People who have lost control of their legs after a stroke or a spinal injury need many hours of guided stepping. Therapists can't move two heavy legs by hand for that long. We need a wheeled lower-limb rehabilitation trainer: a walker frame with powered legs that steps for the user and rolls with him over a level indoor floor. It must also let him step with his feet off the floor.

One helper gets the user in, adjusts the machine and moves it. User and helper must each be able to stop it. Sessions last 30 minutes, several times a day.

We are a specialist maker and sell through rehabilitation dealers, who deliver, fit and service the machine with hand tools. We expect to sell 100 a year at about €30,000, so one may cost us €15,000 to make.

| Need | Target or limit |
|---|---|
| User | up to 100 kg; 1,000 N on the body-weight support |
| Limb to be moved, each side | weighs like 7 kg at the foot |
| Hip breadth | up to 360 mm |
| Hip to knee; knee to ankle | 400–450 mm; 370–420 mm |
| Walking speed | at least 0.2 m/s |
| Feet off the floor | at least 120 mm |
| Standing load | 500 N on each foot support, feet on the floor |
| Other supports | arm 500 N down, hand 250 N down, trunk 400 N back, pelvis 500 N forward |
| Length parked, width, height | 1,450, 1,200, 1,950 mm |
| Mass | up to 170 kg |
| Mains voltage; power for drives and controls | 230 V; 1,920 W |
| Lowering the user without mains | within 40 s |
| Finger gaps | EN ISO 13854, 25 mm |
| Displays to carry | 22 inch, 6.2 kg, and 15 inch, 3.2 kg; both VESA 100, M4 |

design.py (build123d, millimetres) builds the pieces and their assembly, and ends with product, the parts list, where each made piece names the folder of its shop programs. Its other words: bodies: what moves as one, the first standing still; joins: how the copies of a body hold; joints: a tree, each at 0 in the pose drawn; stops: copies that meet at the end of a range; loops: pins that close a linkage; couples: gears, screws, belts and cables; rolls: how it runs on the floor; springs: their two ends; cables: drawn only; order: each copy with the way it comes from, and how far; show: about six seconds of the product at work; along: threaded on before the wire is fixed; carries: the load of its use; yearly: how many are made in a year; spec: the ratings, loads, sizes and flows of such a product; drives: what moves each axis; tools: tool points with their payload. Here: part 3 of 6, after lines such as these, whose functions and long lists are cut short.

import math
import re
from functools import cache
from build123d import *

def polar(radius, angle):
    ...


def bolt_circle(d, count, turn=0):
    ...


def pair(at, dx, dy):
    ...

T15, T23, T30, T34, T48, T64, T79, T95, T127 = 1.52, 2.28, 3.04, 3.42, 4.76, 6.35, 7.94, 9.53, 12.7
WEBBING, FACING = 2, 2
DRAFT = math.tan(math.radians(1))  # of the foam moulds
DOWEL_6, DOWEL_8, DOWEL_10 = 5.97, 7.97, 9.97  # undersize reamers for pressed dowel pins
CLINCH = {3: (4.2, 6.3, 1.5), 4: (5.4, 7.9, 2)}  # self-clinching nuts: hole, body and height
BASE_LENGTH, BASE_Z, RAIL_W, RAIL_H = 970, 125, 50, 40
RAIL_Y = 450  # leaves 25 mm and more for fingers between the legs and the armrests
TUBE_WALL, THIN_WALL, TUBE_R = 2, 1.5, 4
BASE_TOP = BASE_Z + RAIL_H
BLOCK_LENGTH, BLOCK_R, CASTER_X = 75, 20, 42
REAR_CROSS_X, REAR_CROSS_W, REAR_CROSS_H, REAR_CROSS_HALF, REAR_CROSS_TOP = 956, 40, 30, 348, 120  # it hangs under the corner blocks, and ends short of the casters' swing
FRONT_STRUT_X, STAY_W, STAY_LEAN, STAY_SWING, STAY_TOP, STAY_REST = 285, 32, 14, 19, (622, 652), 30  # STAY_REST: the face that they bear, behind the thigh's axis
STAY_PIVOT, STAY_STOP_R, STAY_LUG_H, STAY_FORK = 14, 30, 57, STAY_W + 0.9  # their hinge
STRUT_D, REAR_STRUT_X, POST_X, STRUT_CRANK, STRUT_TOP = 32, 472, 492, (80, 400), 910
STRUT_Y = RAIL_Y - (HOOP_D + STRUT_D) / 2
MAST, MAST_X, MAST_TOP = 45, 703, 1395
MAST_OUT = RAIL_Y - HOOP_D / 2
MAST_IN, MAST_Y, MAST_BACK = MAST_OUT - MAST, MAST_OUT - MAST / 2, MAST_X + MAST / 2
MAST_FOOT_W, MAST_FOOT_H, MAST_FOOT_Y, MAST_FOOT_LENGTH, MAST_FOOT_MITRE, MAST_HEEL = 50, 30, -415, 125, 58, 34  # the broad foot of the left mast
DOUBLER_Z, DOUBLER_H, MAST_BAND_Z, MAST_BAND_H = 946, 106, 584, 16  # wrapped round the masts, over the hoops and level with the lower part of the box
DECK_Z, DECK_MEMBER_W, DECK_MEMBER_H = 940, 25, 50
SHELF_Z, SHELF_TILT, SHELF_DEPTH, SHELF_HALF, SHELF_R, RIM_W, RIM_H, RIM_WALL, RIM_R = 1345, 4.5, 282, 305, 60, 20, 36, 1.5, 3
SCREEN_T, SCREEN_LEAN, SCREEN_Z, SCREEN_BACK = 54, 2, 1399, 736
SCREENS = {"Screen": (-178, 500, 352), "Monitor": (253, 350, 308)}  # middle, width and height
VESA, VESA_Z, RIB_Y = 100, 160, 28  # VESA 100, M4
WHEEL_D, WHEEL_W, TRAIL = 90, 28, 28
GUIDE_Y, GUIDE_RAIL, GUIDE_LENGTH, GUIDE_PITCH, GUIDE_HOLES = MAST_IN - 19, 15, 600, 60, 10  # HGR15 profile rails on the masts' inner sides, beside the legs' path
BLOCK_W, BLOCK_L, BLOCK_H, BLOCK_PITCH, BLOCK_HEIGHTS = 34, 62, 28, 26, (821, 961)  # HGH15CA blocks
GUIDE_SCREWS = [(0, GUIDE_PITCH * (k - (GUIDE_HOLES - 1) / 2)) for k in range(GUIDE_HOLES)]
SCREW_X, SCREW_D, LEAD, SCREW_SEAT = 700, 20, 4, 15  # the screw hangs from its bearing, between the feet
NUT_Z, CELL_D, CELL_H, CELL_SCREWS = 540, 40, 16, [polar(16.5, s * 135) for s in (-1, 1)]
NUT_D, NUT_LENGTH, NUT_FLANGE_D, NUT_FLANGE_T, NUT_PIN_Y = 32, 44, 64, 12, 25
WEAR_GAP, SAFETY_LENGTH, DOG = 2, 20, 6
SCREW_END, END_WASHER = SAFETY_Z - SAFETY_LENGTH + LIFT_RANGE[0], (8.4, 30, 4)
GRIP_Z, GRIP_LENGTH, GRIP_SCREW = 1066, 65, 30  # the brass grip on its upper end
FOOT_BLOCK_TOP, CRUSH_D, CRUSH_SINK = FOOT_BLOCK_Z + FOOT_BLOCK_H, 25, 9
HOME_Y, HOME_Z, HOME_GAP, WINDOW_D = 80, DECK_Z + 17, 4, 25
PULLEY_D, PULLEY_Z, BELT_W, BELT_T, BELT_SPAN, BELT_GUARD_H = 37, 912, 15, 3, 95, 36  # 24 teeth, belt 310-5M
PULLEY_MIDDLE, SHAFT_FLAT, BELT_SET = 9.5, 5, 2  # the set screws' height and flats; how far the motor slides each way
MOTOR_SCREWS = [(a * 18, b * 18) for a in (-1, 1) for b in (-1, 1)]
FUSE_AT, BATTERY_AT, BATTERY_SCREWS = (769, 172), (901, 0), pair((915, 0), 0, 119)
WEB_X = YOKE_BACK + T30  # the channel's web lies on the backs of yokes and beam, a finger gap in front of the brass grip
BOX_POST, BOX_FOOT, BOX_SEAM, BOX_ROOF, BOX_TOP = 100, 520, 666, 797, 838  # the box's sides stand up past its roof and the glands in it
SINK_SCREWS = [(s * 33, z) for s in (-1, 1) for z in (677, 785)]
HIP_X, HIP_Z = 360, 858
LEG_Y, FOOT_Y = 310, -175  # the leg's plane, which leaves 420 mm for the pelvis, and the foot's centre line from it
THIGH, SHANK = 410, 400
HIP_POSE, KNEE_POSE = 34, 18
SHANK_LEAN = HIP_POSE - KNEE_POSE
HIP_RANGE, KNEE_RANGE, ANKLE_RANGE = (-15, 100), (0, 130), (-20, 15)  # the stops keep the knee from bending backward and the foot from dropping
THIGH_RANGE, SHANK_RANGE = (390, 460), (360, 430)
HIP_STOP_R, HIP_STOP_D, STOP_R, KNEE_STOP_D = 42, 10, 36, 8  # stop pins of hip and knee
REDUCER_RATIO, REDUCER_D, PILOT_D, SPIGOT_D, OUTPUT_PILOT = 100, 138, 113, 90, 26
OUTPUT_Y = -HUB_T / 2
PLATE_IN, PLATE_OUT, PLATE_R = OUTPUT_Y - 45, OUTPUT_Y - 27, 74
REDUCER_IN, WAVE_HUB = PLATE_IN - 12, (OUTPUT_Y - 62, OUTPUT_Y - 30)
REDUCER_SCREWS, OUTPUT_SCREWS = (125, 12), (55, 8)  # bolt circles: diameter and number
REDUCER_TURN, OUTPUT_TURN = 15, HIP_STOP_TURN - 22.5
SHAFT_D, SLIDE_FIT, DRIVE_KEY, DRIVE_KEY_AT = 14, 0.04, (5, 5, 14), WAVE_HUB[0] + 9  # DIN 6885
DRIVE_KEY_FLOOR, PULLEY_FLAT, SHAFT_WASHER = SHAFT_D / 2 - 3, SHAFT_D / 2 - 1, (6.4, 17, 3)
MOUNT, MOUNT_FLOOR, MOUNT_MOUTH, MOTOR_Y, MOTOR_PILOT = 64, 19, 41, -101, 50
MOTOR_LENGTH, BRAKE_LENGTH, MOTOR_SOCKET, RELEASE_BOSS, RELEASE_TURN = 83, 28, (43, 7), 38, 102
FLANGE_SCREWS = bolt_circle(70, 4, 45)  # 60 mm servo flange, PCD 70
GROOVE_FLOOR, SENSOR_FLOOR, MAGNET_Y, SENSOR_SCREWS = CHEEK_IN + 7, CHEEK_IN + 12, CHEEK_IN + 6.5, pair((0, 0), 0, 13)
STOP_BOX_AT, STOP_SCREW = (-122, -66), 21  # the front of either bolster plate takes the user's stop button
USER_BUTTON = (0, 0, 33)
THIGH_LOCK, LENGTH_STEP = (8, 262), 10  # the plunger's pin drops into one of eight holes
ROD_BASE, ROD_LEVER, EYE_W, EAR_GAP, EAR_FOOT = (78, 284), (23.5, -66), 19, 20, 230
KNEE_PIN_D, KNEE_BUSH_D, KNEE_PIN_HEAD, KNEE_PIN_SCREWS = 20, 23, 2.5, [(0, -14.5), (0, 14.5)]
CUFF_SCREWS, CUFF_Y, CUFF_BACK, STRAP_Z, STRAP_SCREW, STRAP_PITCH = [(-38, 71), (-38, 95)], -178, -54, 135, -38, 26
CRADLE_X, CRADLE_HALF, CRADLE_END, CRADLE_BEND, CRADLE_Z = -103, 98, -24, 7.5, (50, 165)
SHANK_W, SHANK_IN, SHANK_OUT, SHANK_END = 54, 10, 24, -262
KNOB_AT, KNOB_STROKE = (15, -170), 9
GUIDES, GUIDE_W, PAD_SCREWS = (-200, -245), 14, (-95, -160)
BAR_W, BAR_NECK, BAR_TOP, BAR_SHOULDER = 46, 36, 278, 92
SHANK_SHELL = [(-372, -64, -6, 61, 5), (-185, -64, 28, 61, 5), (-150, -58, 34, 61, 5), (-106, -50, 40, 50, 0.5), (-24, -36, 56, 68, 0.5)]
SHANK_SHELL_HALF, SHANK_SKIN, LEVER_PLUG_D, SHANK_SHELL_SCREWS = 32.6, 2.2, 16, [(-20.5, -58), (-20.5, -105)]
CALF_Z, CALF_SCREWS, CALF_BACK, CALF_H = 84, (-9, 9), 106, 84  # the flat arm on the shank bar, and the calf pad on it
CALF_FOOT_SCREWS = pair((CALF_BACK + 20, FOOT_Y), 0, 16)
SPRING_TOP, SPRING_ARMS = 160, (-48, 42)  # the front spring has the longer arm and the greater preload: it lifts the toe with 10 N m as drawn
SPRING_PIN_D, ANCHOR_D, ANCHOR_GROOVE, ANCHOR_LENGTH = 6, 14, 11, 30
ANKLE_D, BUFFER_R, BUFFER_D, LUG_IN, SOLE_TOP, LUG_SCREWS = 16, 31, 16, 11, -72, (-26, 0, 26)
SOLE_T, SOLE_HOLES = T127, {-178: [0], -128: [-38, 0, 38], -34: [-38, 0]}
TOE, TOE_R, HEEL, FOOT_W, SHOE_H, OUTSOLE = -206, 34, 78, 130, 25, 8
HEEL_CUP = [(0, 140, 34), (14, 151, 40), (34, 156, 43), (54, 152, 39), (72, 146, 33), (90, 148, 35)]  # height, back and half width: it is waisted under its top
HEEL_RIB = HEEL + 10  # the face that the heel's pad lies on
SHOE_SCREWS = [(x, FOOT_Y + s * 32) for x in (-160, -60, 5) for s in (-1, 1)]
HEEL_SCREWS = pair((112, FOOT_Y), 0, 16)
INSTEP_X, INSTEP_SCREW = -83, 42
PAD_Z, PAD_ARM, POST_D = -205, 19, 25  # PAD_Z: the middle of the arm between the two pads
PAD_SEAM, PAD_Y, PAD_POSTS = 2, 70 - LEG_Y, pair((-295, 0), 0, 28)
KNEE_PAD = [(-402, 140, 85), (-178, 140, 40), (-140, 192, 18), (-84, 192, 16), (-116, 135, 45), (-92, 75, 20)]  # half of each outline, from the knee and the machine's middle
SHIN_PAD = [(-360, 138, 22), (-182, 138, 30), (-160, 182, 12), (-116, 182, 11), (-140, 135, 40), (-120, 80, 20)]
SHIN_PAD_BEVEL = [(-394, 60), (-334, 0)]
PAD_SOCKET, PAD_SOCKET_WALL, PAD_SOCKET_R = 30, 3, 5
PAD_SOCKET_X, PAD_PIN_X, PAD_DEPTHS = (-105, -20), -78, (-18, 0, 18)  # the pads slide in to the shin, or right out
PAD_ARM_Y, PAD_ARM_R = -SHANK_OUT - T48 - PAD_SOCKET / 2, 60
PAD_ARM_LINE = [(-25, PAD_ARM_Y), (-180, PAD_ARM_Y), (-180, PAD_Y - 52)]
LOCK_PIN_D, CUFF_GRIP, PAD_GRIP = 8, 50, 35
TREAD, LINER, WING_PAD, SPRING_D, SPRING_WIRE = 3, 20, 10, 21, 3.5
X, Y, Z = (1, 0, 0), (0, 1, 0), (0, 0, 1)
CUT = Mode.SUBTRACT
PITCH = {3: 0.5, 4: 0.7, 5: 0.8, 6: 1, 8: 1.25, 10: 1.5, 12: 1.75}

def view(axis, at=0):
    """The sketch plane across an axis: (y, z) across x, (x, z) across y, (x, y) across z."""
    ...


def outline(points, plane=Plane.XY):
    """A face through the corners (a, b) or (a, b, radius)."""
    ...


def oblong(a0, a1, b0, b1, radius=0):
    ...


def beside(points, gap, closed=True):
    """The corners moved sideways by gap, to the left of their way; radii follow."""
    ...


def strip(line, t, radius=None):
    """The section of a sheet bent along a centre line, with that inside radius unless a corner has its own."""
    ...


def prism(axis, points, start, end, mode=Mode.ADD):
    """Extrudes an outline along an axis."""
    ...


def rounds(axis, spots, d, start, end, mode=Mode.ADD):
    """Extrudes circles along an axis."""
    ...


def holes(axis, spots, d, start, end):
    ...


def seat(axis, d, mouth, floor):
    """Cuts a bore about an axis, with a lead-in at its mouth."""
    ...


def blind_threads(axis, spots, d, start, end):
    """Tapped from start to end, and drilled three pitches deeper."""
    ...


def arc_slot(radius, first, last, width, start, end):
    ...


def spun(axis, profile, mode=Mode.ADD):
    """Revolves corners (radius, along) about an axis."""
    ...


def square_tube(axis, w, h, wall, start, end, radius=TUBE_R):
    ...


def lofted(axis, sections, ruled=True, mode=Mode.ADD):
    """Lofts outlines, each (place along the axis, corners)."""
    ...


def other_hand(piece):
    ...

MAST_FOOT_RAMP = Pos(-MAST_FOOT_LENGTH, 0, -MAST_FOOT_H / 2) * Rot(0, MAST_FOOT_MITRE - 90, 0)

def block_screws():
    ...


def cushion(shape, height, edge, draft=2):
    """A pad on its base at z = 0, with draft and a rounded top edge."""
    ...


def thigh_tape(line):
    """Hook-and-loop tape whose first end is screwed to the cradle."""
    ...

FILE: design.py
def make_thigh_strap():
    """Goes round the thigh and closes on the tab."""
    half = CRADLE_HALF + WEBBING / 2
    return thigh_tape([(CUFF_BACK + 1, -half), (84, -half), (84, half + WEBBING), (CRADLE_END - 2, half + WEBBING)])


def make_thigh_tab():
    half = CRADLE_HALF + WEBBING / 2
    return thigh_tape([(CUFF_BACK + 1, half), (21, half)])


def make_strap_plate():
    with BuildPart() as part:
        prism(Y, oblong(-7, 7, -24, 24, 4), -T15 / 2, T15 / 2)
        holes(Y, pair((0, 0), 0, STRAP_PITCH / 2), 4.5, -T15, T15)
    return part.part


# ---------------------------------------------------------------- shank: origin on the knee axis, z up the shank

def shank_plate(face):
    """One of the two plates, between y = face * SHANK_IN and face * SHANK_OUT, with the push rod's lever and the seat of a flanged bush."""
    r, (x, z) = SHANK_W / 2, ROD_LEVER
    with BuildPart() as part:
        prism(Y, [(r, r, r), (-r, r, r), (-r, SHANK_END, 8), (r, SHANK_END, 8), (r, z - 28, 20), (x + 17, z - 2, 18), (r, z + 36, 30)], face * SHANK_IN, face * SHANK_OUT)
        holes(Y, [(0, 0)], 31, face * SHANK_OUT, face * (SHANK_OUT - 1))
        seat(Y, KNEE_BUSH_D, face * (SHANK_OUT - 1), 0)
        holes(Y, [ROD_LEVER], 10, -SHANK_OUT, SHANK_OUT)
    return part.part


def make_right_outer_shank_plate():
    guides = [(0, z) for z in GUIDES]
    with BuildPart() as part:
        add(shank_plate(1))
        holes(Y, [ROD_LEVER], 16, SHANK_OUT - 3, SHANK_OUT)
        holes(Y, [KNOB_AT], 12, 0, SHANK_OUT)
        holes(Y, guides, 6.6, 0, SHANK_OUT)
        holes(Y, guides, 11, SHANK_OUT - 7, SHANK_OUT)
        holes(Y, SHANK_SHELL_SCREWS, 4, 0, SHANK_OUT)
    return part.part


def make_left_outer_shank_plate():
    return other_hand(make_right_outer_shank_plate())


def make_right_inner_shank_plate():
    with BuildPart() as part:
        add(shank_plate(-1))
        holes(Y, [(0, -STOP_R)], DOWEL_8, -SHANK_OUT, 0)
        holes(Y, [(0, z) for z in PAD_SCREWS], 8, -SHANK_OUT, 0)
        holes(Y, [(0, z) for z in GUIDES], 6, -SHANK_OUT, 0)
    return part.part


def make_left_inner_shank_plate():
    return other_hand(make_right_inner_shank_plate())


def make_right_shank_shell():
    """A sleeve over plates, bar and springs; it slides on from the knee's end, and swings under the thigh cover."""
    half, foot = SHANK_SHELL_HALF, SHANK_SHELL[0][0]
    with BuildPart() as part:
        for wall, mode in ((0, Mode.ADD), (SHANK_SKIN, CUT)):
            lofted(Z, [(z, beside([(front, -half, 8), (back, -half, 8), (back, half - fall, 4), (crease, half, 3), (front, half, 8)], wall)) for z, front, crease, back, fall in SHANK_SHELL], mode=mode)
        prism(X, oblong(-60, 1 - SHANK_OUT, -250, 0, 5), -80, 80, CUT)  # for the pads' bracket
        prism(X, oblong(-60, SHANK_OUT - 2, -135, 0, 5), 30, 80, CUT)  # for the push rod
        prism(Y, oblong(-80, 80, -48, 0), -half, half - SHANK_SKIN - 0.1, CUT)  # for the knee plates
        prism(Y, [(20, -40), (80, -40), (80, -108)], -half, half - SHANK_SKIN - 0.1, CUT)
        prism(Y, oblong(-22, 22, foot - 10, CALF_Z - SHANK_RANGE[0] + 10, 5), -half - 1, 0, CUT)  # for the calf arm
        rounds(Y, SHANK_SHELL_SCREWS, 10.5, SHANK_OUT, half - 1)
        holes(Y, SHANK_SHELL_SCREWS, 4.5, 0, half)
        holes(Y, SHANK_SHELL_SCREWS, 8, half - 3, half)
        holes(Y, [KNOB_AT], 24, 0, half)
        holes(Y, [ROD_LEVER], LEVER_PLUG_D, 0, half)  # lets the push rod's pin in
    return part.part


def make_left_shank_shell():
    return other_hand(make_right_shank_shell())


def make_calf_arm():
    """Reaches from the shank bar round behind the user's ankle; turned over, it serves the other leg."""
    neck, root, tail = BAR_NECK / 2, 0.1 - SHANK_IN, CALF_BACK + 34
    with BuildPart() as part:
        prism(Z, [(-neck, root), (-neck, -68, 20), (72, -122, 30), (72, FOOT_Y - 36, 10), (tail, FOOT_Y - 36, 20), (tail, FOOT_Y + 40, 25), (neck, -46, 10), (neck, root)], -T95 / 2, T95 / 2)
        holes(Z, CALF_FOOT_SCREWS, 5, -T95, T95)
        blind_threads(Y, [(x, 0) for x in CALF_SCREWS], 5, root, root - 12)
    return part.part

def make_calf_bracket():
    """Origin over the ankle, on the calf arm's top."""
    with BuildPart() as part:
        prism(Y, strip([(CALF_BACK + 30, T30 / 2), (CALF_BACK + T30 / 2, T30 / 2), (CALF_BACK + T30 / 2, CALF_H - 4)], T30), -28, 28)
        holes(Z, [(x, y - FOOT_Y) for x, y in CALF_FOOT_SCREWS], 5.5, 0, T30)
    return part.part


def make_calf_pad():
    """Hollow in front for the calf; origin as its bracket's."""
    shape, front = oblong(-52, 52, 1, CALF_H, 10), CALF_BACK - 52
    with BuildPart() as part:
        lofted(X, [(front, beside(shape, 2.5)), (CALF_BACK, shape)])
        holes(Z, [(18, 0)], 112, 0, CALF_H)
    return part.part


def make_shank_guide():
    """Keeps the plates apart, and is the key that the bar's slot runs on"""
    r = GUIDE_W / 2
    with BuildPart() as part:
        prism(Y, oblong(-r, r, GUIDES[1] - r, GUIDES[0] + r, r), -SHANK_IN, SHANK_IN)
        holes(Y, [(0, z) for z in GUIDES], 6.4, -SHANK_IN, SHANK_IN)
    return part.part


def make_shank_bar():
    """Origin on the ankle axis. The ends of the slot are the stops of the shank's length, and the knob's pin drops into one of eight holes."""
    r, neck, t, slot = BAR_W / 2, BAR_NECK / 2, SHANK_IN - 0.1, GUIDE_W / 2 + 0.1
    with BuildPart() as part:
        prism(Y, [(r, BAR_TOP, r), (-r, BAR_TOP, r), (-r, BAR_SHOULDER + 12, 20), (-neck, BAR_SHOULDER, 20), (-neck, -neck, neck), (neck, -neck, neck), (neck, BAR_SHOULDER, 20), (r, BAR_SHOULDER + 12, 20)], -t, t)
        prism(Y, oblong(-slot, slot, GUIDES[1] + SHANK_RANGE[0] - slot, GUIDES[0] + SHANK_RANGE[1] + slot, slot), -t, t, CUT)
        holes(Y, [(KNOB_AT[0], KNOB_AT[1] + length) for length in range(SHANK_RANGE[0], SHANK_RANGE[1] + 1, LENGTH_STEP)], 6.3, -t, t)
        holes(Y, [(0, 0)], ANKLE_D, -t, t)
        holes(Y, [(0, BUFFER_R)], DOWEL_10, -t, t)
        holes(Y, [(x, CALF_Z) for x in CALF_SCREWS], 5.5, -t, t)
        holes(X, [(0, SPRING_TOP)], 8, -r, r)
    return part.part


def make_spring_anchor():
    """Clamped on the shank bar's edge, so that no hook hangs on a thread; it has a groove for either spring"""
    with BuildPart() as part:
        spun(Y, oblong(4.1, ANCHOR_D / 2, 0, ANCHOR_LENGTH))
        for arm in SPRING_ARMS:
            spun(Y, oblong(ANCHOR_GROOVE / 2, ANCHOR_D, abs(arm) - BAR_W / 2 - 2, abs(arm) - BAR_W / 2 + 2), CUT)
    return part.part


def make_pad_bracket():
    """Origin on the knee axis, level."""
    (front, back), foot = PAD_SOCKET_X, PAD_Z - PAD_SOCKET / 2
    with BuildPart() as part:
        prism(Y, [(front, foot, 4), (back, foot, 6), (-10, -76, 14), (-46, -76, 16), (front, PAD_Z + 20, 8)], -T48 / 2, T48 / 2)
        holes(Y, [polar(z, 90 - SHANK_LEAN) for z in PAD_SCREWS], 8.5, -T48, T48)
    return part.part


def make_pad_socket():
    with BuildPart() as part:
        square_tube(X, PAD_SOCKET, PAD_SOCKET, PAD_SOCKET_WALL, *PAD_SOCKET_X, PAD_SOCKET_R)
        holes(Z, [(PAD_PIN_X, 0)], LOCK_PIN_D + 0.2, -PAD_SOCKET, PAD_SOCKET)
    return part.part


def make_socket_liner():
    """Takes the arm's roll off the lock pin, and lets it slide"""
    half, bore = PAD_SOCKET / 2 - PAD_SOCKET_WALL - 0.1, PAD_ARM / 2 + 0.2
    with BuildPart() as part:
        prism(X, oblong(-half, half, -half, half, 2.5), *PAD_SOCKET_X)
        prism(X, oblong(-bore, bore, -bore, bore, 3), *PAD_SOCKET_X, CUT)
        holes(Z, [(PAD_PIN_X, 0)], LOCK_PIN_D + 1, -PAD_SOCKET, PAD_SOCKET)
    return part.part


def make_pad_arm():
    """Its bend stops it in the socket."""
    section = oblong(PAD_ARM_Y - PAD_ARM / 2, PAD_ARM_Y + PAD_ARM / 2, -PAD_ARM / 2, PAD_ARM / 2, TUBE_R)
    plane = view(X, PAD_ARM_LINE[0][0])
    with BuildPart() as part:
        with BuildLine() as path:
            FilletPolyline(*PAD_ARM_LINE, radius=PAD_ARM_R)
        sweep(outline(section, plane) - outline(beside(section, TUBE_WALL), plane), path.wire())
        holes(Z, [(PAD_PIN_X - depth, PAD_ARM_Y) for depth in PAD_DEPTHS], LOCK_PIN_D + 0.6, -PAD_ARM, PAD_ARM)
    return part.part


def make_pad_post():
    with BuildPart() as part:
        rounds(Z, [(0, 0)], POST_D, -PAD_ARM / 2, PAD_ARM / 2)
        holes(Z, [(0, 0)], POST_D - 2 * TUBE_WALL, -PAD_ARM, PAD_ARM)
    return part.part


def make_pad_plate():
    with BuildPart() as part:
        prism(Z, oblong(-322, -160, -54, 54, 25), -T23 / 2, T23 / 2)
        holes(Z, PAD_POSTS, 4, -T23, T23)  # vents the posts
        holes(Z, [(-238, 0)], 50, -T23, T23)
    return part.part


def half_cushion(side, height, edge, s=1):
    """One half of a cushion; its parting face has draft."""
    shape = [(x, -y, r) for x, y, r in side] + side[::-1]
    with BuildPart() as part:
        add(cushion(shape, height, edge, 1))
        split(bisect_by=Plane((0, s * PAD_SEAM, 0), z_dir=(0, s, -DRAFT)))
    return part.part


def make_right_knee_pad():
    return half_cushion(KNEE_PAD, 72, 12)


def make_left_knee_pad():
    return other_hand(make_right_knee_pad())


def shin_pad_base():
    """All that lies beyond the block's base, which is bevelled at the front."""
    with BuildPart() as part:
        prism(Y, [*SHIN_PAD_BEVEL, (0, 0), (0, -60), (SHIN_PAD_BEVEL[0][0], -60)], -250, 250)
    return part.part


def shin_pad(s):
    """It hangs base up under the knee pad."""
    with BuildPart() as part:
        add(half_cushion(SHIN_PAD, 78, 6, s))
        add(shin_pad_base(), mode=CUT)
    return part.part


def make_left_shin_pad():
    return shin_pad(1)


def make_right_shin_pad():
    return shin_pad(-1)


# ---------------------------------------------------------------- foot: origin on the ankle axis, level

def spring_pins():
    return [polar(arm, -SHANK_LEAN) for arm in SPRING_ARMS]


def make_ankle_lug():
    with BuildPart() as part:
        prism(Y, [(-38, SOLE_TOP), (38, SOLE_TOP), (55, -6, 20), (30, 47, 22), (-28, 47, 24), (-62, 14, 16)], -T127 / 2, T127 / 2)
        holes(Y, [(0, 0)], ANKLE_D + 2, -T127, T127)
        holes(Y, spring_pins(), DOWEL_6, -T127, T127)
        arc_slot(BUFFER_R, 90 + ANKLE_RANGE[0], 90 + ANKLE_RANGE[1], BUFFER_D + 0.6, -T127, T127)
        blind_threads(Z, [(x, 0) for x in LUG_SCREWS], 6, SOLE_TOP, SOLE_TOP + 15)
    return part.part


def lug_screws():
    return [(x, s * (LUG_IN + T127 / 2)) for x in LUG_SCREWS for s in (-1, 1)]


def make_footplate():
    """Its arm reaches out under the ankle; turned over, it serves the other foot. Its tail carries the heel cup."""
    inner, outer, (_, end, tail) = FOOT_Y - FOOT_W / 2, FOOT_Y + FOOT_W / 2, HEEL_CUP[0]
    with BuildPart() as part:
        prism(Z, [(TOE, inner, TOE_R), (42, inner, 20), (68, FOOT_Y - tail, 20), (end, FOOT_Y - tail, 26), (end, FOOT_Y + tail, 26), (68, FOOT_Y + tail, 20), (42, outer, 20),
                  (38, 26, 8), (-42, 26, 8), (-46, outer, 15), (TOE, outer, TOE_R)], -SOLE_T / 2, SOLE_T / 2)
        holes(Z, lug_screws(), 6.6, -SOLE_T, SOLE_T)
        holes(Z, [(x, FOOT_Y + y) for x, row in SOLE_HOLES.items() for y in row], 30, -SOLE_T, SOLE_T)  # lighten it, between shoe and outsole
        holes(Z, SHOE_SCREWS + HEEL_SCREWS + pair((INSTEP_X, FOOT_Y), 0, INSTEP_SCREW), 5, -SOLE_T, SOLE_T)
    return part.part


def make_outsole():
    """Bonded under the footplate; the strap and the screws' heads lie in its notches, off the floor."""
    half = FOOT_W / 2 - 1
    side = [(TOE + 1, half, TOE_R), (INSTEP_X - 22, half, 4), (INSTEP_X - 22, 25, 4), (INSTEP_X + 22, 25, 4), (INSTEP_X + 22, half, 4), (41, half, 20), (67, 33, 20), (HEEL + 20, 33, 20)]
    with BuildPart() as part:
        prism(Z, [(x, -y, r) for x, y, r in side] + side[::-1], -OUTSOLE, 0)
    return part.part


def shoe_shape(height=0):
    """The shoe's outside at that height: it flares to the toe."""
    half, toe, back = FOOT_W / 2 + 2 * DRAFT * height, TOE - 0.7 * height, 41 + DRAFT * height
    return [(toe, -half, TOE_R), (back, -half), (back, half), (toe, half, TOE_R)]


def make_shoe():
    with BuildPart() as part:
        lofted(Z, [(z, shoe_shape(z)) for z in (0, SHOE_H)])
        with BuildPart(mode=CUT) as room:
            lofted(Z, [(z, [(60, y, 5) if x > 0 else (x, y, r) for x, y, r in beside(shoe_shape(z), 3)]) for z in (3, SHOE_H)])
            fillet(room.faces().sort_by(Axis.Z)[0].edges(), 1.5)
        prism(Y, [(-140, SHOE_H + 4), (-112, 16, 20), (50, 14), (50, SHOE_H + 4)], -FOOT_W, FOOT_W, CUT)
        holes(Z, [(x, y - FOOT_Y) for x, y in SHOE_SCREWS], 5.5, 0, 3)
    return part.part


def make_tread():
    with BuildPart() as part:
        prism(Z, beside(shoe_shape(), 5), 0, TREAD)
        holes(Z, [(x, y - FOOT_Y) for x, y in SHOE_SCREWS], 11, 0, TREAD)
    return part.part


def make_heel_cup():
    """A hollow post, open at the top, that the heel is strapped back against."""
    def section(back, half, wall):
        return beside([(HEEL_RIB, -half, 12), (back, -half, 26), (back, half, 26), (HEEL_RIB, half, 12)], wall)
    with BuildPart() as part:
        lofted(Z, [(z, section(back, half, 0)) for z, back, half in HEEL_CUP], False)
        with BuildPart(mode=CUT):
            lofted(Z, [(z, section(back, half, 3)) for z, back, half in HEEL_CUP], False)
            split(bisect_by=view(Z, 5))
        holes(Z, [(x, y - FOOT_Y) for x, y in HEEL_SCREWS], 5.5, 0, 5)
    return part.part


def make_heel_pad():
    with BuildPart() as part:
        prism(X, oblong(-26, 26, 6, 56, 10), HEEL, HEEL_RIB)
    return part.part


def instep_tape(line):
    """Hook-and-loop tape whose first end is screwed on under the footplate."""
    with BuildPart() as part:
        prism(X, strip(line, WEBBING), -19, 19)
        holes(Z, [(0, math.copysign(INSTEP_SCREW, line[0][0]))], 5.5, -WEBBING, 0)
    return part.part


def make_instep_strap():
    """Goes over the foot and closes on the tab."""
    half, low, top = FOOT_W / 2 + 1 + WEBBING / 2, -WEBBING / 2, 126
    return instep_tape([(-28, low), (-half, low), (-half, top, 58), (half + WEBBING, top, 58), (half + WEBBING, 18)])


def make_instep_tab():
    half, low = FOOT_W / 2 + 1 + WEBBING / 2, -WEBBING / 2
    return instep_tape([(28, low), (half, low), (half, 67)])

# ---------------------------------------------------------------- bought parts

CAP_HEADS = {3: 5.5, 4: 7, 5: 8.5, 6: 10, 8: 13, 10: 16}
BUTTON_HEADS = {3: 5.7, 4: 7.6, 5: 9.5, 6: 10.5, 8: 14}
HEX_KEYS = {3: 2, 4: 2.5, 5: 3, 6: 4, 8: 5, 10: 8}
NUTS = {"ISO4032 M3": (5.5, 2.4), "ISO4032 M4": (7, 3.2), "ISO4032 M8": (13, 6.8), "ISO7040 M6": (10, 7)}
WASHERS = {"ISO7089 M5": (5.3, 10, 1), "ISO7089 M6": (6.4, 12, 1.6), "ISO7089 M8": (8.4, 16, 1.6)}
CLIPS = {6: (12, 0.7), 8: (16, 1), 12: (23.4, 1.3)}
BEARINGS = {"3902": (15, 28, 10), "3202": (15, 35, 16)}


def hexagon(flats):
    return [polar(flats / math.sqrt(3), 60 * k) for k in range(6)]


@cache
def make_standard(name):
    """A screw, nut, washer, pin or clip by its standard's name."""
    kind, size = name.split()
    d, length = (*map(float, re.findall(r"[\d.]+", size)), 0)[:2]
    with BuildPart() as part:
        if kind == "ISO4762":
            r = CAP_HEADS[d] / 2
            spun(Z, [(0, -length), (d / 2, -length), (d / 2, 0), (r, 0), (r, 0.9 * d), (r - 0.1 * d, d), (0, d)])
            prism(Z, hexagon(0.75 * d), d / 2, d, CUT)
        elif kind == "ISO7380":
            r, h = BUTTON_HEADS[d] / 2, 0.55 * d
            spun(Z, [(0, -length), (d / 2, -length), (d / 2, 0), (r, 0), (r, 0.15 * h), (0.9 * r, 0.4 * h), (0.42 * r, h), (0, h)])
            prism(Z, hexagon(HEX_KEYS[d]), 0.3 * h, h, CUT)
        elif kind == "TAPPING":
            spun(Z, [(0, -length), (0.1 * d, -length), (d / 2, 0.8 * d - length), (d / 2, 0), (0.95 * d, 0), (0.95 * d, 0.48 * d), (0.62 * d, 0.83 * d), (0, 0.83 * d)])
        elif name in NUTS:
            prism(Z, hexagon(NUTS[name][0]), 0, NUTS[name][1])
            holes(Z, [(0, 0)], d, 0, NUTS[name][1])
        elif name in WASHERS:
            bore, outside, t = WASHERS[name]
            spun(Z, oblong(bore / 2, outside / 2, 0, t))
        elif kind == "DIN6799":
            spun(Z, oblong(d / 2, CLIPS[d][0] / 2, 0, CLIPS[d][1]))
            prism(Z, oblong(0, 12, -0.42 * d, 0.42 * d), 0, 2, CUT)
        elif kind == "ISO4026":
            spun(Z, [(0, -length), (0.38 * d, -length), (d / 2, 0.12 * d - length), (d / 2, 0), (0, 0)])
            prism(Z, hexagon(d / 2), -0.4 * length, 0, CUT)
        elif kind == "CLINCH":
            hole, body, height = CLINCH[d]
            spun(Z, [(d / 2, -0.9), (hole / 2, -0.9), (hole / 2, 0), (body / 2, 0), (body / 2, height), (d / 2, height)])
        elif kind == "STANDOFF":
            spun(Z, oblong(d / 2, 2.1, 0, length))
        else:  # dowel pins, studs and disc magnets
            c = min(0.1 * d, 0.1 * length)
            spun(Z, [(0, 0), (d / 2 - c, 0), (d / 2, c), (d / 2, length - c), (d / 2 - c, length), (0, length)])
    return part.part


def make_ring(bore, outside, width):
    with BuildPart() as part:
        spun(Z, oblong(bore / 2, outside / 2, 0, width))
    return part.part


def make_bearing(name, ring):
    bore, outside, width = BEARINGS[name]
    race = bore + 0.32 * (outside - bore)
    return make_ring(bore, race, width) if ring == "inner" else make_ring(race + 0.6, outside, width)


def make_bush(bore, outside, length, flange, t):
    """Its flange lies on z = 0, its shank below."""
    with BuildPart() as part:
        spun(Z, [(bore / 2, -length), (outside / 2, -length), (outside / 2, 0), (flange / 2, 0), (flange / 2, t), (bore / 2, t)])
    return part.part


def make_grommet(panel, d=20):
    """For a hole in a panel from z = 0 down."""
    r = d / 2
    with BuildPart() as part:
        spun(Z, [(r - 2, -panel - 1.5), (r + 0.8, -panel - 1.5), (r + 0.8, -panel), (r, -panel), (r, 0), (r + 2, 0), (r + 2, 2, 1), (r - 2, 2)])
    return part.part


def make_hole_plug(d, wall):
    r = d / 2
    with BuildPart() as part:
        spun(Z, [(0, 1), (r - 0.8, 1), (r - 0.8, -wall - 1.6), (r - 0.3, -wall - 1.6), (r + d / 40, -wall - 0.1), (r, -wall - 0.1), (r, 0), (r + 1.5, 0), (r + 1.5, 1.6, 1), (0, 2.2)])
    return part.part


def make_plug(w, h, wall, radius=TUBE_R):
    with BuildPart() as part:
        shape = oblong(-w / 2, w / 2, -h / 2, h / 2, radius)
        prism(Z, shape, 0, 3)
        prism(Z, beside(shape, wall), -11, 0)
        prism(Z, oblong(-w / 4, w / 4, -h / 4, h / 4, 2), -11, 0, CUT)
    return part.part


def make_key(width, height, length, radius):
    with BuildPart() as part:
        prism(Z, oblong(-width / 2, width / 2, -length / 2, length / 2, radius), -height, 0)
    return part.part


def make_shaft_nut(d, outside, height):
    r = outside / 2
    with BuildPart() as part:
        spun(Z, [(d / 2, 0), (r - 2, 0), (r, 1), (r, height - 3), (r - 2, height), (d / 2, height)])
        with PolarLocations(r, 4):
            Box(4, 4, 2 * height, mode=CUT)
    return part.part


def make_lock_pin(grip):
    """Its shoulder lies on z = 0."""
    r = LOCK_PIN_D / 2 - 0.02
    with BuildPart() as part:
        spun(Z, [(0, -grip - 5), (r - 1, -grip - 5), (r, -grip - 4), (r, 0), (6, 0), (6, 12), (9, 16), (9, 20, 1), (3, 20), (3, 24), (0, 24)])
    return part.part


def make_caster_stem():
    with BuildPart() as part:
        spun(Z, [(0, 104), (8, 104), (8, 116), (23, 116), (23, 119), (0, 119)])
        prism(Z, hexagon(24), 119, BASE_Z)
        rounds(Z, [(0, 0)], 12, BASE_Z, BASE_Z + 25)
    return part.part


def make_caster_fork(brake):
    half, axle = WHEEL_W / 2 + 1, (TRAIL, WHEEL_D / 2)
    with BuildPart() as part:
        prism(Z, [(-36, -half - 7, 21), (36, -half - 7, 6), (36, half + 7, 6), (-36, half + 7, 21)], 34, 115.8)
        prism(Y, [(-40, 120), (-40, 100), (-22, 86, 30), (TRAIL - 2, 22, 12), (TRAIL + 9, 50, 20), (TRAIL + 4, 92, 10), (40, 100), (40, 120)], -30, 30, Mode.INTERSECT)
        lofted(Z, [(30, oblong(-50, 50, -half - 3, half + 3)), (100, oblong(-50, 50, -half - 8, half + 8)), (120, oblong(-50, 50, -half - 8, half + 8))], mode=Mode.INTERSECT)
        prism(Z, [(-26, -half, 12), (60, -half), (60, half), (-26, half, 12)], 20, 99, CUT)
        holes(Z, [(0, 0)], 16.1, 103.8, 116)
        rounds(Y, [axle], 8, -half - 1, half + 1)
        for s in (-1, 1):
            prism(Y, [(x + axle[0], z + axle[1]) for x, z in hexagon(12)], s * (half + 2), s * (half + 8))
        if brake:
            prism(Y, [(30, 101), (52, 98, 10), (74, 82, 6), (92, 84, 3), (92, 102, 5), (70, 112, 20), (30, 113)], -19, 19)
    return part.part


def make_caster_wheel():
    r, half = WHEEL_D / 2, WHEEL_W / 2
    with BuildPart() as part:
        spun(Y, [(4.05, -half - 0.8), (11, -half - 0.8), (13, -8), (30, -8), (32, -half), (r, -half, 11), (r, half, 11), (32, half), (30, 8), (13, 8), (11, half + 0.8), (4.05, half + 0.8)])
    return part.part


def make_screen(name):
    """Origin on its back, in the middle of its VESA holes."""
    _, w, h = SCREENS[name]
    shape = oblong(-w / 2, w / 2, -VESA_Z, h - VESA_Z, 14)
    with BuildPart() as part:
        lofted(X, [(-SCREEN_T, beside(shape, 2)), (3 - SCREEN_T, shape), (-16, shape), (0, beside(shape, 10))])
        prism(X, beside(screen_glass(name), -1.5), -SCREEN_T, 2 - SCREEN_T, CUT)
        holes(X, [p[:2] for p in oblong(-VESA / 2, VESA / 2, -VESA / 2, VESA / 2)], 4, -10, 0)
        holes(X, pair((0, 18 - VESA_Z), w / 4, 0), 9, -SCREEN_T, 1.5 - SCREEN_T)  # keys in the bezel
    return part.part


def screen_glass(name):
    _, w, h = SCREENS[name]
    return oblong(15 - w / 2, w / 2 - 15, 42 - VESA_Z, h - VESA_Z - 16, 2)


def make_screen_glass(name):
    with BuildPart() as part:
        prism(X, screen_glass(name), 0.5 - SCREEN_T, 2 - SCREEN_T)
    return part.part


def make_handset():
    with BuildPart() as part:
        prism(Y, [(-60, 0), (60, 0), (60, 34, 8), (-5, 66, 70), (-60, 52, 8)], -30, 30)
        fillet([e for e in part.edges() if abs(e.center().Y) > 25 and e.center().Z > 1], 7)
    return part.part


def make_shelf_socket():
    with BuildPart() as part:
        prism(Z, oblong(-25, 25, -35, 35, 6), -16, 0)
        prism(X, oblong(-7, 7, -11, -5), 15, 25, CUT)
    return part.part


def make_guide_rail():
    """Origin in the middle of its underside."""
    half = GUIDE_RAIL / 2
    with BuildPart() as part:
        prism(Z, [(0, -half), (0, half), (-4, half), (-6, half - 1.5), (-9, half - 1.5), (-11, half), (-GUIDE_RAIL, half), (-GUIDE_RAIL, -half), (-11, -half), (-9, 1.5 - half), (-6, 1.5 - half), (-4, -half)], -GUIDE_LENGTH / 2, GUIDE_LENGTH / 2)
        holes(X, GUIDE_SCREWS, 4.5, -GUIDE_RAIL, 0)
        holes(X, GUIDE_SCREWS, 7.5, -GUIDE_RAIL, 5.3 - GUIDE_RAIL)
    return part.part


def make_linear_block():
    """Origin under its rail."""
    half = GUIDE_RAIL / 2 + 0.03
    with BuildPart() as part:
        prism(Z, oblong(-BLOCK_H, -4.3, -BLOCK_W / 2, BLOCK_W / 2, 1), -BLOCK_L / 2, BLOCK_L / 2)
        prism(Z, [(0, -half), (0, half), (-4, half), (-6, half - 1.5), (-9, half - 1.5), (-11, half), (-GUIDE_RAIL - 0.03, half), (-GUIDE_RAIL - 0.03, -half), (-11, -half), (-9, 1.5 - half), (-6, 1.5 - half), (-4, -half)], -BLOCK_L, BLOCK_L, CUT)
        holes(X, block_screws(), 4, -BLOCK_H, 6.5 - BLOCK_H)
    return part.part


def make_lead_screw():
    """Origin at floor level; its upper end comes machined under the thread's root, with M15 x 1 for the lock nut, flats for pulley and grip, and a hexagon socket; its lower end tapped M8."""
    r, neck, top = SCREW_SEAT / 2, FOOT_BLOCK_TOP + 11, GRIP_Z + GRIP_LENGTH
    with BuildPart() as part:
        spun(Z, [(0, SCREW_END), (8, SCREW_END), (SCREW_D / 2, SCREW_END + 2), (SCREW_D / 2, PULLEY_Z), (r, PULLEY_Z), (r, neck), (6, neck + 1), (6, top), (0, top)])
        prism(Z, oblong(-8, 8, r - 1, r + 1), PULLEY_Z + 5, PULLEY_Z + 14, CUT)
        prism(Z, oblong(-6, 6, SHAFT_FLAT, 7), GRIP_Z + GRIP_SCREW - 4, GRIP_Z + GRIP_SCREW + 4, CUT)
        prism(Z, hexagon(6), top - 8, top, CUT)
        holes(Z, [(0, 0)], 8, SCREW_END, SCREW_END + 20)
    return part.part


def make_lift_nut():
    """Origin on top of its flange."""
    bore, flange = SCREW_D / 2 + 0.1, NUT_FLANGE_D / 2
    with BuildPart() as part:
        spun(Z, [(bore, 0), (flange, 0), (flange, -NUT_FLANGE_T), (NUT_D / 2, -NUT_FLANGE_T), (NUT_D / 2, -NUT_LENGTH), (bore, -NUT_LENGTH)])
        holes(Z, pair((0, 0), 0, NUT_PIN_Y), 8.6, -NUT_FLANGE_T, 0)
        prism(Y, oblong(-DOG / 2, DOG / 2, -NUT_LENGTH, DOG - NUT_LENGTH), -NUT_D, NUT_D, CUT)
    return part.part


def make_safety_nut():
    """Two dogs lead it, unloaded, under the lift nut; that one sinks onto it if its thread strips."""
    with BuildPart() as part:
        spun(Z, oblong(SCREW_D / 2 + 0.1, NUT_D / 2, -SAFETY_LENGTH, DOG))
        for s in (-1, 1):
            prism(X, oblong(-NUT_D, NUT_D, 0, DOG), s * (DOG / 2 - 0.1), s * NUT_D, CUT)
    return part.part


def make_load_cell():
    """Origin on its upper face."""
    with BuildPart() as part:
        spun(Z, [(11, 0), (CELL_D / 2, 0), (CELL_D / 2, 1 - CELL_H), (15, 1 - CELL_H), (15, -CELL_H), (11, -CELL_H)])
        holes(Z, CELL_SCREWS, 3, -6, 0)
    return part.part


def make_pulley(bore, d=PULLEY_D, belt=BELT_W, height=2 * PULLEY_MIDDLE, screw=5):
    r, rim = d / 2, (height - belt - 1) / 2
    with BuildPart() as part:
        spun(Z, [(bore / 2, 0), (r + 3, 0), (r + 3, rim), (r, rim), (r, height - rim), (r + 3, height - rim), (r + 3, height), (bore / 2, height)])
        holes(Y, [(0, height / 2)], screw, 0, r)
    return part.part


def make_belt(pulleys=(PULLEY_D, PULLEY_D), span=BELT_SPAN, width=BELT_W, t=BELT_T):
    large, small = (d / 2 for d in pulleys)
    corner = math.tan(math.acos((large - small) / span) / 2)
    shape = [(-large, -large / corner, large), (span + small, -small * corner, small), (span + small, small * corner, small), (-large, large / corner, large)]
    with BuildPart() as part:
        prism(Z, beside(shape, -t), 0, width)
        prism(Z, shape, 0, width, CUT)
    return part.part


def make_lift_motor():
    with BuildPart() as part:
        spun(Z, [(6.1, -2), (12.5, -2), (12.5, 0), (31, 0), (31, 52), (29, 52), (29, 134), (20, 136), (20, 150), (0, 150), (0, 20), (6.1, 20)])
        holes(Z, MOTOR_SCREWS, 5, 0, 10)
    return part.part


def make_lift_motor_shaft():
    with BuildPart() as part:
        rounds(Z, [(0, 0)], 12, PULLEY_Z - 2 - DECK_Z, 19.8)
        prism(Z, oblong(-6, 6, SHAFT_FLAT, 7), PULLEY_Z - 2 - DECK_Z, -6, CUT)
    return part.part


def make_home_switch():
    with BuildPart() as part:
        prism(X, oblong(-9, 9, -14, 14, 2), WEB_X + HOME_GAP - MAST_BACK, 0)
        holes(X, [(0, 0)], 5, -13, 0)
    return part.part


def make_supply():
    with BuildPart() as part:
        prism(Z, oblong(-20.5, 20.5, -147, 147, 1), 0, 125)
        prism(X, oblong(-130, 130, 20, 105, 4), -20.5, -19.5, CUT)
        prism(Z, oblong(-10, 10, -157, 157, 1), 50, 110)  # terminals: mains at -y, 24 V at +y
        holes(Z, pair((0, 0), 0, 100), 4, 0, 8)
    return part.part


def make_battery():
    """Hangs under the deck by two feet, clear of the supply's screws; origin at the deck's."""
    x, y = BATTERY_AT
    with BuildPart() as part:
        prism(Z, oblong(x - 35, x + 35, y - 110, y + 110, 4), -53, -3)
        for s in (-1, 1):
            prism(Z, oblong(x - 28, x + 24, *sorted((y + s * 105, y + s * 127)), 3), -4, 0)
        holes(Z, BATTERY_SCREWS, 4.5, -4, 0)
        rounds(Y, [(x, -45)], 6, y - 111.5, y + 111.5)  # the heads of its lid's screws
    return part.part


def make_contactor():
    with BuildPart() as part:
        prism(Z, oblong(-37, 37, -12, 12, 6), 0, 4)
        rounds(Z, [(0, 0)], 44, 0, 54)
        rounds(Z, pair((0, 0), 11, 0), 9, 54, 64)
        holes(Z, pair((0, 0), 30, 0), 4.5, 0, 4)
    return part.part


def make_fuse_holder():
    with BuildPart() as part:
        prism(Z, oblong(-7, 7, -18, 18, 3), 0, 30)
    return part.part


def make_relay():
    with BuildPart() as part:
        prism(Z, oblong(-6.5, 6.5, -14.5, 14.5, 1), 0, 16)
    return part.part


def make_fan():
    with BuildPart() as part:
        prism(Z, oblong(-20, 20, -20, 20, 3), -36, 0)
        spun(Z, oblong(9, 18.5, -33, 0), CUT)
        for r in (10, 13, 16):  # finger guard
            with BuildPart(mode=CUT):
                spun(Z, oblong(r, r + 2, -36, -33))
                prism(Z, oblong(-20, 20, -1.5, 1.5), -36, -33, CUT)
        holes(Z, pair((0, 0), 16, -16), 3.4, -36, 0)
    return part.part


def make_mains_inlet():
    with BuildPart() as part:
        prism(Z, oblong(-34, 36, -46, 46, 4), -53, 0)
        prism(X, [(-32, -38), (-8, -38), (-8, -26), (-13, -21), (-27, -21), (-32, -26)], 20, 36, CUT)  # IEC C14
        prism(X, oblong(6, 28, -38, -22, 1), 36, 39)  # switch
        rounds(Y, [(26, -45), (-8, -38)], 6, -47.5, 47.5)  # the heads of its lid's screws
        holes(Z, pair((0, 0), 22, 0), 4.5, -53, 0)
        holes(Z, pair((0, 0), 22, 0), 9, -53, -4)
    return part.part


def button_stem():
    return [(0, -4), (9, -4), (9, 0), (7, 0), (7, 7), (0, 7)]


def make_stop_switch():
    """For a 22 mm hole."""
    with BuildPart() as part:
        spun(Z, [(0, -40), (10, -40), (10, -13), (11, -13), (11, 0), (14.5, 0), (14.5, 7), (0, 7)])
        spun(Z, button_stem(), CUT)
    return part.part


def make_stop_button():
    with BuildPart() as part:
        spun(Z, [*button_stem()[:-1], (9, 7), (9, 13), (16, 13), (16, 23, 5), (0, 24)])
    return part.part


def make_lowering_button():
    with BuildPart() as part:
        spun(Z, [*button_stem()[:-1], (11, 7), (11, 11, 1.5), (0, 11)])
    return part.part


def make_stop_box():
    with BuildPart() as part:
        prism(Z, oblong(-18, 18, -28, 28, 5), 0, 40)
        holes(Z, pair((0, 0), 0, STOP_SCREW), 4.5, 0, 40)
        holes(Z, pair((0, 0), 0, STOP_SCREW), 8, 4.5, 40)
        with Locations(USER_BUTTON):
            add(make_stop_button(), mode=CUT)
    return part.part


def make_box_post():
    with BuildPart() as part:
        prism(Z, hexagon(7), 0, BOX_POST)
        rounds(Z, [(0, 0)], 4, -T30, 0)
        holes(Z, [(0, 0)], 4, BOX_POST - 10, BOX_POST)
    return part.part


def make_hose_gland():
    with BuildPart() as part:
        spun(Z, [(10.2, -10), (12.5, -10), (12.5, 0), (15.5, 0), (15.5, 18), (13, 24), (10.2, 24)])
    return part.part


def make_lock_nut(d):
    with BuildPart() as part:
        prism(Z, hexagon(d + 5), 0, 5)
        holes(Z, [(0, 0)], d, 0, 5)
    return part.part


def make_servo_driver():
    """Origin in the middle of its base plate, which lies on x = 0."""
    half = (SINK_SCREWS[1][1] - SINK_SCREWS[0][1]) / 2
    with BuildPart() as part:
        prism(X, oblong(-29, 29, -half - 7, half + 7, 3), 0, 3)
        prism(X, oblong(-29, 29, 8 - half, half - 8, 3), 3, 34)
        prism(X, oblong(-22, -10, -35, 35), 34, 44)  # keyed sockets
        prism(X, oblong(10, 22, -35, 35), 34, 42)
        holes(X, pair((0, 0), 0, half), 4.5, 0, 3)
    return part.part


def make_terminal_block():
    with BuildPart() as part:
        prism(X, oblong(-65, 65, -14, 14, 2), -5, 0)
        prism(X, oblong(-50, 50, -18, 18, 2), -26, 0)
        holes(X, [(12 * k - 42, z) for k in range(8) for z in (-9, 9)], 6, -26, -20)
        holes(X, pair((0, 0), 58, 0), 4.5, -5, 0)
    return part.part


def make_reducer_case():
    """Circular spline and the cross roller bearing's outer ring; origin on the hip axis."""
    pilot, spigot, nose = (PILOT_D - SLIDE_FIT) / 2, (SPIGOT_D - SLIDE_FIT) / 2, OUTPUT_Y - 5
    with BuildPart() as part:
        spun(Y, [(41.2, nose), (55, nose), (56, nose - 1), (56, PLATE_OUT), (pilot, PLATE_OUT - 1), (pilot, PLATE_IN), (REDUCER_D / 2, PLATE_IN), (REDUCER_D / 2, REDUCER_IN),
                 (spigot, REDUCER_IN), (spigot, REDUCER_IN - 3), (41.2, REDUCER_IN - 3)])
        holes(Y, bolt_circle(*REDUCER_SCREWS, REDUCER_TURN), 6.6, REDUCER_IN, PLATE_IN)
    return part.part


def make_reducer_output():
    """Output flange and flexspline."""
    face, cup = OUTPUT_Y, OUTPUT_Y - 20
    with BuildPart() as part:
        spun(Y, [(OUTPUT_PILOT / 2, face), (40, face), (40, face - 5), (41.1, face - 5), (41.1, REDUCER_IN - 2), (40.1, REDUCER_IN - 2), (40.1, cup), (10, cup), (10, face - 5), (OUTPUT_PILOT / 2, face - 5)])
        holes(Y, bolt_circle(*OUTPUT_SCREWS), 10, face, face - 15)
    return part.part


def make_reducer_input():
    """Wave generator."""
    (back, front), key = WAVE_HUB, DRIVE_KEY[0] / 2 + 0.01
    with BuildPart() as part:
        spun(Y, [(SHAFT_D / 2, back), (12, back), (12, back + 4), (40, back + 4), (40, back + 17), (16, back + 17), (16, front), (SHAFT_D / 2, front)])
        prism(Y, oblong(-key, key, 0, SHAFT_D / 2 + 2.3), back, front, CUT)
    return part.part


# The hip's servo motor: origin in its flange's face, its shaft along -z

def make_motor_case():
    x, z = MOTOR_SOCKET
    with BuildPart() as part:
        prism(Z, oblong(-30, 30, -30, 30, 4), 0, 7)
        rounds(Z, [(0, 0)], MOTOR_PILOT - SLIDE_FIT, -3, 0)
        rounds(Z, [(0, 0)], 60, 7, MOTOR_LENGTH)
        prism(Z, [(27, -10), (x + 10, -10, 10), (x + 10, 10, 10), (27, 10)], z, z + 24)  # keyed socket
        holes(Z, [(0, 0)], 53, 11, MOTOR_LENGTH - 7)
        holes(Z, [(0, 0)], 14.2, -3, MOTOR_LENGTH)
        holes(Z, FLANGE_SCREWS, 4.5, 0, 7)
    return part.part


def make_motor_stator():
    with BuildPart() as part:
        spun(Z, oblong(15.5, 26.5, 13, MOTOR_LENGTH - 9))
    return part.part


def make_motor_brake():
    """The boss of its release yoke takes the lever."""
    middle = [(0, MOTOR_LENGTH + BRAKE_LENGTH / 2)]
    with BuildPart() as part:
        spun(Z, oblong(7.1, 28.5, MOTOR_LENGTH, MOTOR_LENGTH + BRAKE_LENGTH))
        rounds(X, middle, 12, 27, RELEASE_BOSS)
        holes(X, middle, 6, RELEASE_BOSS - 10, RELEASE_BOSS)
    return part.part


def make_brake_lever():
    """Pulled sideways, it lifts the hip's brake without power; it springs back. It unscrews to let the box's cover off."""
    with BuildPart() as part:
        spun(Z, [(0, -9), (3, -9), (3, 0), (4, 0), (4, 60), (7, 60), (9, 88, 4), (0, 88)])
    return part.part

def make_motor_encoder():
    foot = MOTOR_LENGTH + BRAKE_LENGTH
    with BuildPart() as part:
        spun(Z, [(4.2, foot), (25, foot), (25, foot + 21, 3), (0, foot + 21), (0, foot + 15), (4.2, foot + 15)])
    return part.part


def make_motor_rotor():
    r, back, tail = SHAFT_D / 2, MOTOR_LENGTH - 7.2, MOTOR_LENGTH + BRAKE_LENGTH - 1
    with BuildPart() as part:
        spun(Z, [(0, -25), (r, -25), (r, 11.2), (15, 11.2), (15, back), (r, back), (r, tail), (4, tail), (4, tail + 15), (0, tail + 15)])
        prism(Z, oblong(-r, -PULLEY_FLAT, -r, r), -25, -5, CUT)
    return part.part


def make_hip_sensor():
    with BuildPart() as part:
        prism(Y, oblong(-16, 16, -18, 18, 10), SENSOR_FLOOR - 3, SENSOR_FLOOR)
        prism(Y, oblong(-4, 4, -4, 4), SENSOR_FLOOR - 4.5, SENSOR_FLOOR - 3)
        holes(Y, SENSOR_SCREWS, 3.4, SENSOR_FLOOR - 3, SENSOR_FLOOR)
    return part.part


def make_push_rod_case():
    """Origin in its rear eye, which is a load cell; it pushes along -z. Its motor and driver lie on the user's side, and the lever under the motor lifts the brake."""
    with BuildPart() as part:
        prism(Y, [(-12, -26), (12, -26), (12, 12, 12), (-12, 12, 12)], -EYE_W / 2, EYE_W / 2)
        prism(Z, [(-17, 20, 16), (-25, -69, 22), (25, -69, 22), (17, 20, 16)], -58, -26)
        rounds(Z, [(0, 0)], 28, -198, -58)
        rounds(Z, [(0, -45)], 45, -166, -58)
        prism(Z, oblong(-5, 5, -66, -38, 4), -172, -166)
        holes(Z, [(0, 0)], 18.1, -198, -30)
        holes(Y, [(0, 0)], 10.05, -EYE_W, EYE_W)
    return part.part


def make_push_rod():
    """Origin in its eye."""
    with BuildPart() as part:
        prism(Y, [(-11, -11, 11), (11, -11, 11), (11, 14, 3), (-11, 14, 3)], -EYE_W / 2, EYE_W / 2)
        rounds(Z, [(0, 0)], 18, 10, 196)
        holes(Y, [(0, 0)], 10.05, -EYE_W, EYE_W)
    return part.part


def make_knee_sensor():
    """Its stud screws into the knee pin."""
    with BuildPart() as part:
        spun(Z, [(0, -7), (2, -7), (2, 0), (11, 0), (11, 2.8), (8, 2.8), (8, 6.2), (15, 6.2), (15, 13), (0, 13)])
    return part.part


def make_sensor_arm():
    with BuildPart() as part:
        prism(Y, [(-13, 13, 13), (-13, -10, 20), (-7, -STOP_R - 7, 6), (7, -STOP_R - 7, 6), (13, -10, 20), (13, 13, 13)], -1.5, 1.5)
        holes(Y, [(0, 0)], 16.1, -2, 2)
        holes(Y, [(0, -STOP_R)], KNEE_STOP_D, -2, 2)
    return part.part


def make_lock_sleeve():
    with BuildPart() as part:
        spun(Z, oblong(3.03, 6, -13.5, 10))
        prism(Z, hexagon(14), 0, 5)
        holes(Z, [(0, 0)], 6.06, 0, 5)
    return part.part


def make_lock_knob():
    with BuildPart() as part:
        spun(Z, [(0, -22), (2.4, -22), (3, -21), (3, 10), (9, 10), (20, 14, 5), (20, 32, 9), (0, 33)])
        holes(Z, [polar(26, 45 * k) for k in range(8)], 15, 8, 35)
    return part.part


def make_cable_clamp():
    with BuildPart() as part:
        prism(Y, oblong(-15, 15, -19, 19, 2), 0, 13)
        holes(Z, [(8, 6.5)], 9.4, -19, 19)
        holes(Y, [(-4, 0)], 3.4, 0, 13)
        holes(Y, [(-4, 0)], 9, 4, 13)
    return part.part


def make_buckle():
    with BuildPart() as part:
        prism(Z, oblong(-3, 3, -34, 34, 3), -30, 30)
        prism(X, oblong(-22, 22, -30, 30, 4), -8, 8)
        for s in (-1, 1):
            prism(X, oblong(*sorted((s * 23.5, s * 30)), -25.5, 25.5), -4, 4, CUT)
    return part.part


def make_cuff_catch():
    with BuildPart() as part:
        prism(Y, oblong(-23, 23, -16, 16, 5), 0, 12)
        prism(Y, oblong(-17, 17, 3, 7), 9, 12, CUT)
    return part.part


def ankle_springs():
    """Each spring's lower and upper pin, from the ankle, z up the shank."""
    return [(Vector(arm, 0, 0), Vector(arm, 0, SPRING_TOP)) for arm in SPRING_ARMS]


SPRING_LENGTH = SPRING_TOP + (SPRING_PIN_D + ANCHOR_GROOVE) / 2  # inside the hooks, which pass round the far sides of pin and anchor


def make_ankle_spring():
    return make_ring(SPRING_D - 2 * SPRING_WIRE, SPRING_D, SPRING_LENGTH)


# ---------------------------------------------------------------- where the copies stand

SIDES = {"left": -1, "right": 1}
PIECES, AT, BODY = {}, {}, {}
STEEL, SHEET, ALU, ALU_SHEET, SHAFT_STEEL = "mild steel S235", "steel DC01", "aluminium 6061-T6", "aluminium 5052-H32", "steel C45"
LEG_STEEL, PIN_STEEL = "structural steel S355", "alloy steel 42CrMo4"
BLACK, TAUPE, BEIGE, GREY, LIGHT = "#26272a paint", "#85796a paint", "#d8ccb8 plastic", "#8f9193 plastic", "#b9b7b0 plastic"
DARK, PAD = "#202124 plastic", "#b3a590 plastic"
WASHER = {"finish": "zinc steel", "material": "steel", "grams": 2}


def hip(s):
    return Pos(HIP_X, s * LEG_Y, HIP_Z)


def thigh(s):
    return hip(s) * Rot(0, HIP_POSE, 0)


def knee(s):
    return thigh(s) * Pos(0, 0, -THIGH)


def shank(s):
    return knee(s) * Rot(0, -KNEE_POSE, 0)


def pads(s):
    return shank(s) * Rot(0, -SHANK_LEAN, 0)


def ankle(s):
    return shank(s) * Pos(0, 0, -SHANK)


def foot(s):
    return ankle(s) * Rot(0, -SHANK_LEAN, 0)


def spot(frame, *point):
    return (frame * Pos(*point)).position


def way(frame, *direction):
    return spot(frame, *direction) - frame.position


def aim(point, direction):
    return Plane(point, z_dir=direction).location


def across(frame, s, spots, y, outward=1):
    """Places on a leg with their z across it, outboard or inboard."""
    return [frame(s) * Plane((x, s * y, z), X, (0, s * outward, 0)).location for x, z in spots]


def upright(spots, z, up=1):
    return [aim((x, y, z), (0, 0, up)) for x, y in spots]


def rolled(s):
    """Turns a piece over about x for the left side."""
    return Rot(90 - 90 * s, 0, 0)


def turned(s):
    """Turns a piece round about z for the left side."""
    return Rot(0, 0, 90 - 90 * s)


def rod_ends(s):
    return spot(knee(s), ROD_BASE[0], 0, ROD_BASE[1]), spot(shank(s), ROD_LEVER[0], 0, ROD_LEVER[1])


def rod_frame(s, end):
    base, eye = rod_ends(s)
    axis = (base - eye).normalized()
    return Plane((base, eye)[end], Vector(Y).cross(axis) * s, axis).location


def register(name, entry, places, body):
    """places: a list, or a function of the side, for both sides; then a leg's body takes the side's name."""
    PIECES[name], AT[name] = entry, []
    for hand, s in SIDES.items() if callable(places) else [("", 0)]:
        for place in places(s) if s else places:
            AT[name].append(place)
            BODY[f"{name}-{len(AT[name])}"] = body if body in ("frame", "carriage") or not s else f"{hand} {body}"


def made(name, material, finish, places, body="frame", **more):
    register(name, {"folder": name.lower().replace(" ", "_"), "material": material, "finish": finish, **more}, places, body)


def handed(name, material, finish, frame, body):
    for hand, s in SIDES.items():
        made(f"{hand.title()} {name}", material, finish, [frame(s)], body if body == "carriage" else f"{hand} {body}")


def bought(name, what, places, body="frame", **more):
    register(name, {"bought": what, **more}, places, body)


def threads(d, spots, depth, male=False, pitch=None):
    return [{"male": male, "d": d, "pitch": pitch or PITCH[d], "from": list(p), "to": list(Vector(p) + Vector(depth))} for p in spots]


# Frame
REAR_X = BASE_LENGTH - CASTER_X


def stay(s):
    return Pos(FRONT_STRUT_X, s * RAIL_Y, BASE_TOP + STAY_PIVOT) * Rot(s * STAY_LEAN, 0, 0)


SHELF = Pos(MAST_BACK, 0, SHELF_Z + RIM_H) * Rot(0, -SHELF_TILT, 0) * Pos(0, 0, -RIM_H)
ON_VESA = [Pos(SCREEN_BACK, y, SCREEN_Z) * Rot(0, SCREEN_LEAN, 0) * Pos(0, 0, VESA_Z) for y, _, _ in SCREENS.values()]
DECK_MEMBER = (MAST_BACK + DECK_MEMBER_W / 2, 0, DECK_Z + DECK_MEMBER_H / 2)
UNDER_DECK, MOTOR_AT = DECK_Z - T23, (SCREW_X + BELT_SPAN, 0)
made("Base rail", STEEL, BLACK, lambda s: [Pos(BASE_LENGTH / 2, s * RAIL_Y, BASE_Z + RAIL_H / 2)])
made("Corner block", STEEL, BLACK, lambda s: [Pos(CASTER_X, s * RAIL_Y, BASE_Z), Pos(REAR_X, s * RAIL_Y, BASE_Z) * Rot(0, 0, 180)])
made("Cross member", STEEL, BLACK, [Pos(MAST_X, 0, BASE_Z + RAIL_H / 2)])
made("Rear member", STEEL, BLACK, [Pos(REAR_CROSS_X, 0, REAR_CROSS_TOP - REAR_CROSS_H / 2)])
made("Member tongue", STEEL, BLACK, lambda s: [Pos(REAR_CROSS_X, 0, REAR_CROSS_TOP + T95 / 2) * rolled(s)])
made("Mast", STEEL, BLACK, lambda s: [Pos(MAST_X, s * MAST_Y, BASE_TOP)])
made("Mast gusset", STEEL, BLACK, [Pos(MAST_X, MAST_OUT + T48 / 2, BASE_TOP)])
made("Mast foot", STEEL, BLACK, [Pos(MAST_X - MAST / 2, MAST_FOOT_Y, BASE_TOP + MAST_FOOT_H / 2)])
made("Foot ramp", STEEL, BLACK, [AT["Mast foot"][0] * MAST_FOOT_RAMP])
made("Mast heel", STEEL, BLACK, [Pos(MAST_BACK, MAST_FOOT_Y, BASE_TOP + MAST_FOOT_H / 2)])
made("Mast doubler", STEEL, BLACK, lambda s: [Pos(MAST_X, s * MAST_Y, DOUBLER_Z) * rolled(s)])
made("Mast band", STEEL, BLACK, lambda s: [Pos(MAST_X, s * MAST_Y, MAST_BAND_Z) * rolled(s)])
made("Hoop", STEEL, BLACK, lambda s: [Pos(CASTER_X, s * RAIL_Y, BASE_TOP)])
made("Front strut", ALU, BLACK, lambda s: [stay(s)], "stay")
made("Strut facing", "ABS", "#f2f2ee plastic", lambda s: [stay(s) * Pos(0, -s * (T127 + FACING) / 2, 0)], "stay")
bought("Strut stop pin", "ISO2338 6x40", lambda s: [stay(s) * aim((-20, 0, STAY_STOP_R), X)], "stay")
made("Strut lug", STEEL, BLACK, lambda s: [Pos(spot(stay(s), a * (STAY_FORK + T48) / 2, 0, 0)) * Rot(0, 0, 90 * s) for a in (-1, 1)])
bought("Strut bolt", "ISO4762 M6x50", lambda s: [stay(s) * aim((-STAY_FORK / 2 - T48, 0, 0), (-1, 0, 0))])
bought("Strut nut", "ISO7040 M6", lambda s: [stay(s) * aim((STAY_FORK / 2 + T48, 0, 0), X)])
made("Rear strut", STEEL, BLACK, lambda s: [Plane((REAR_STRUT_X, s * RAIL_Y, BASE_TOP), (POST_X - REAR_STRUT_X, s * (STRUT_Y - RAIL_Y), 0), Z).location])
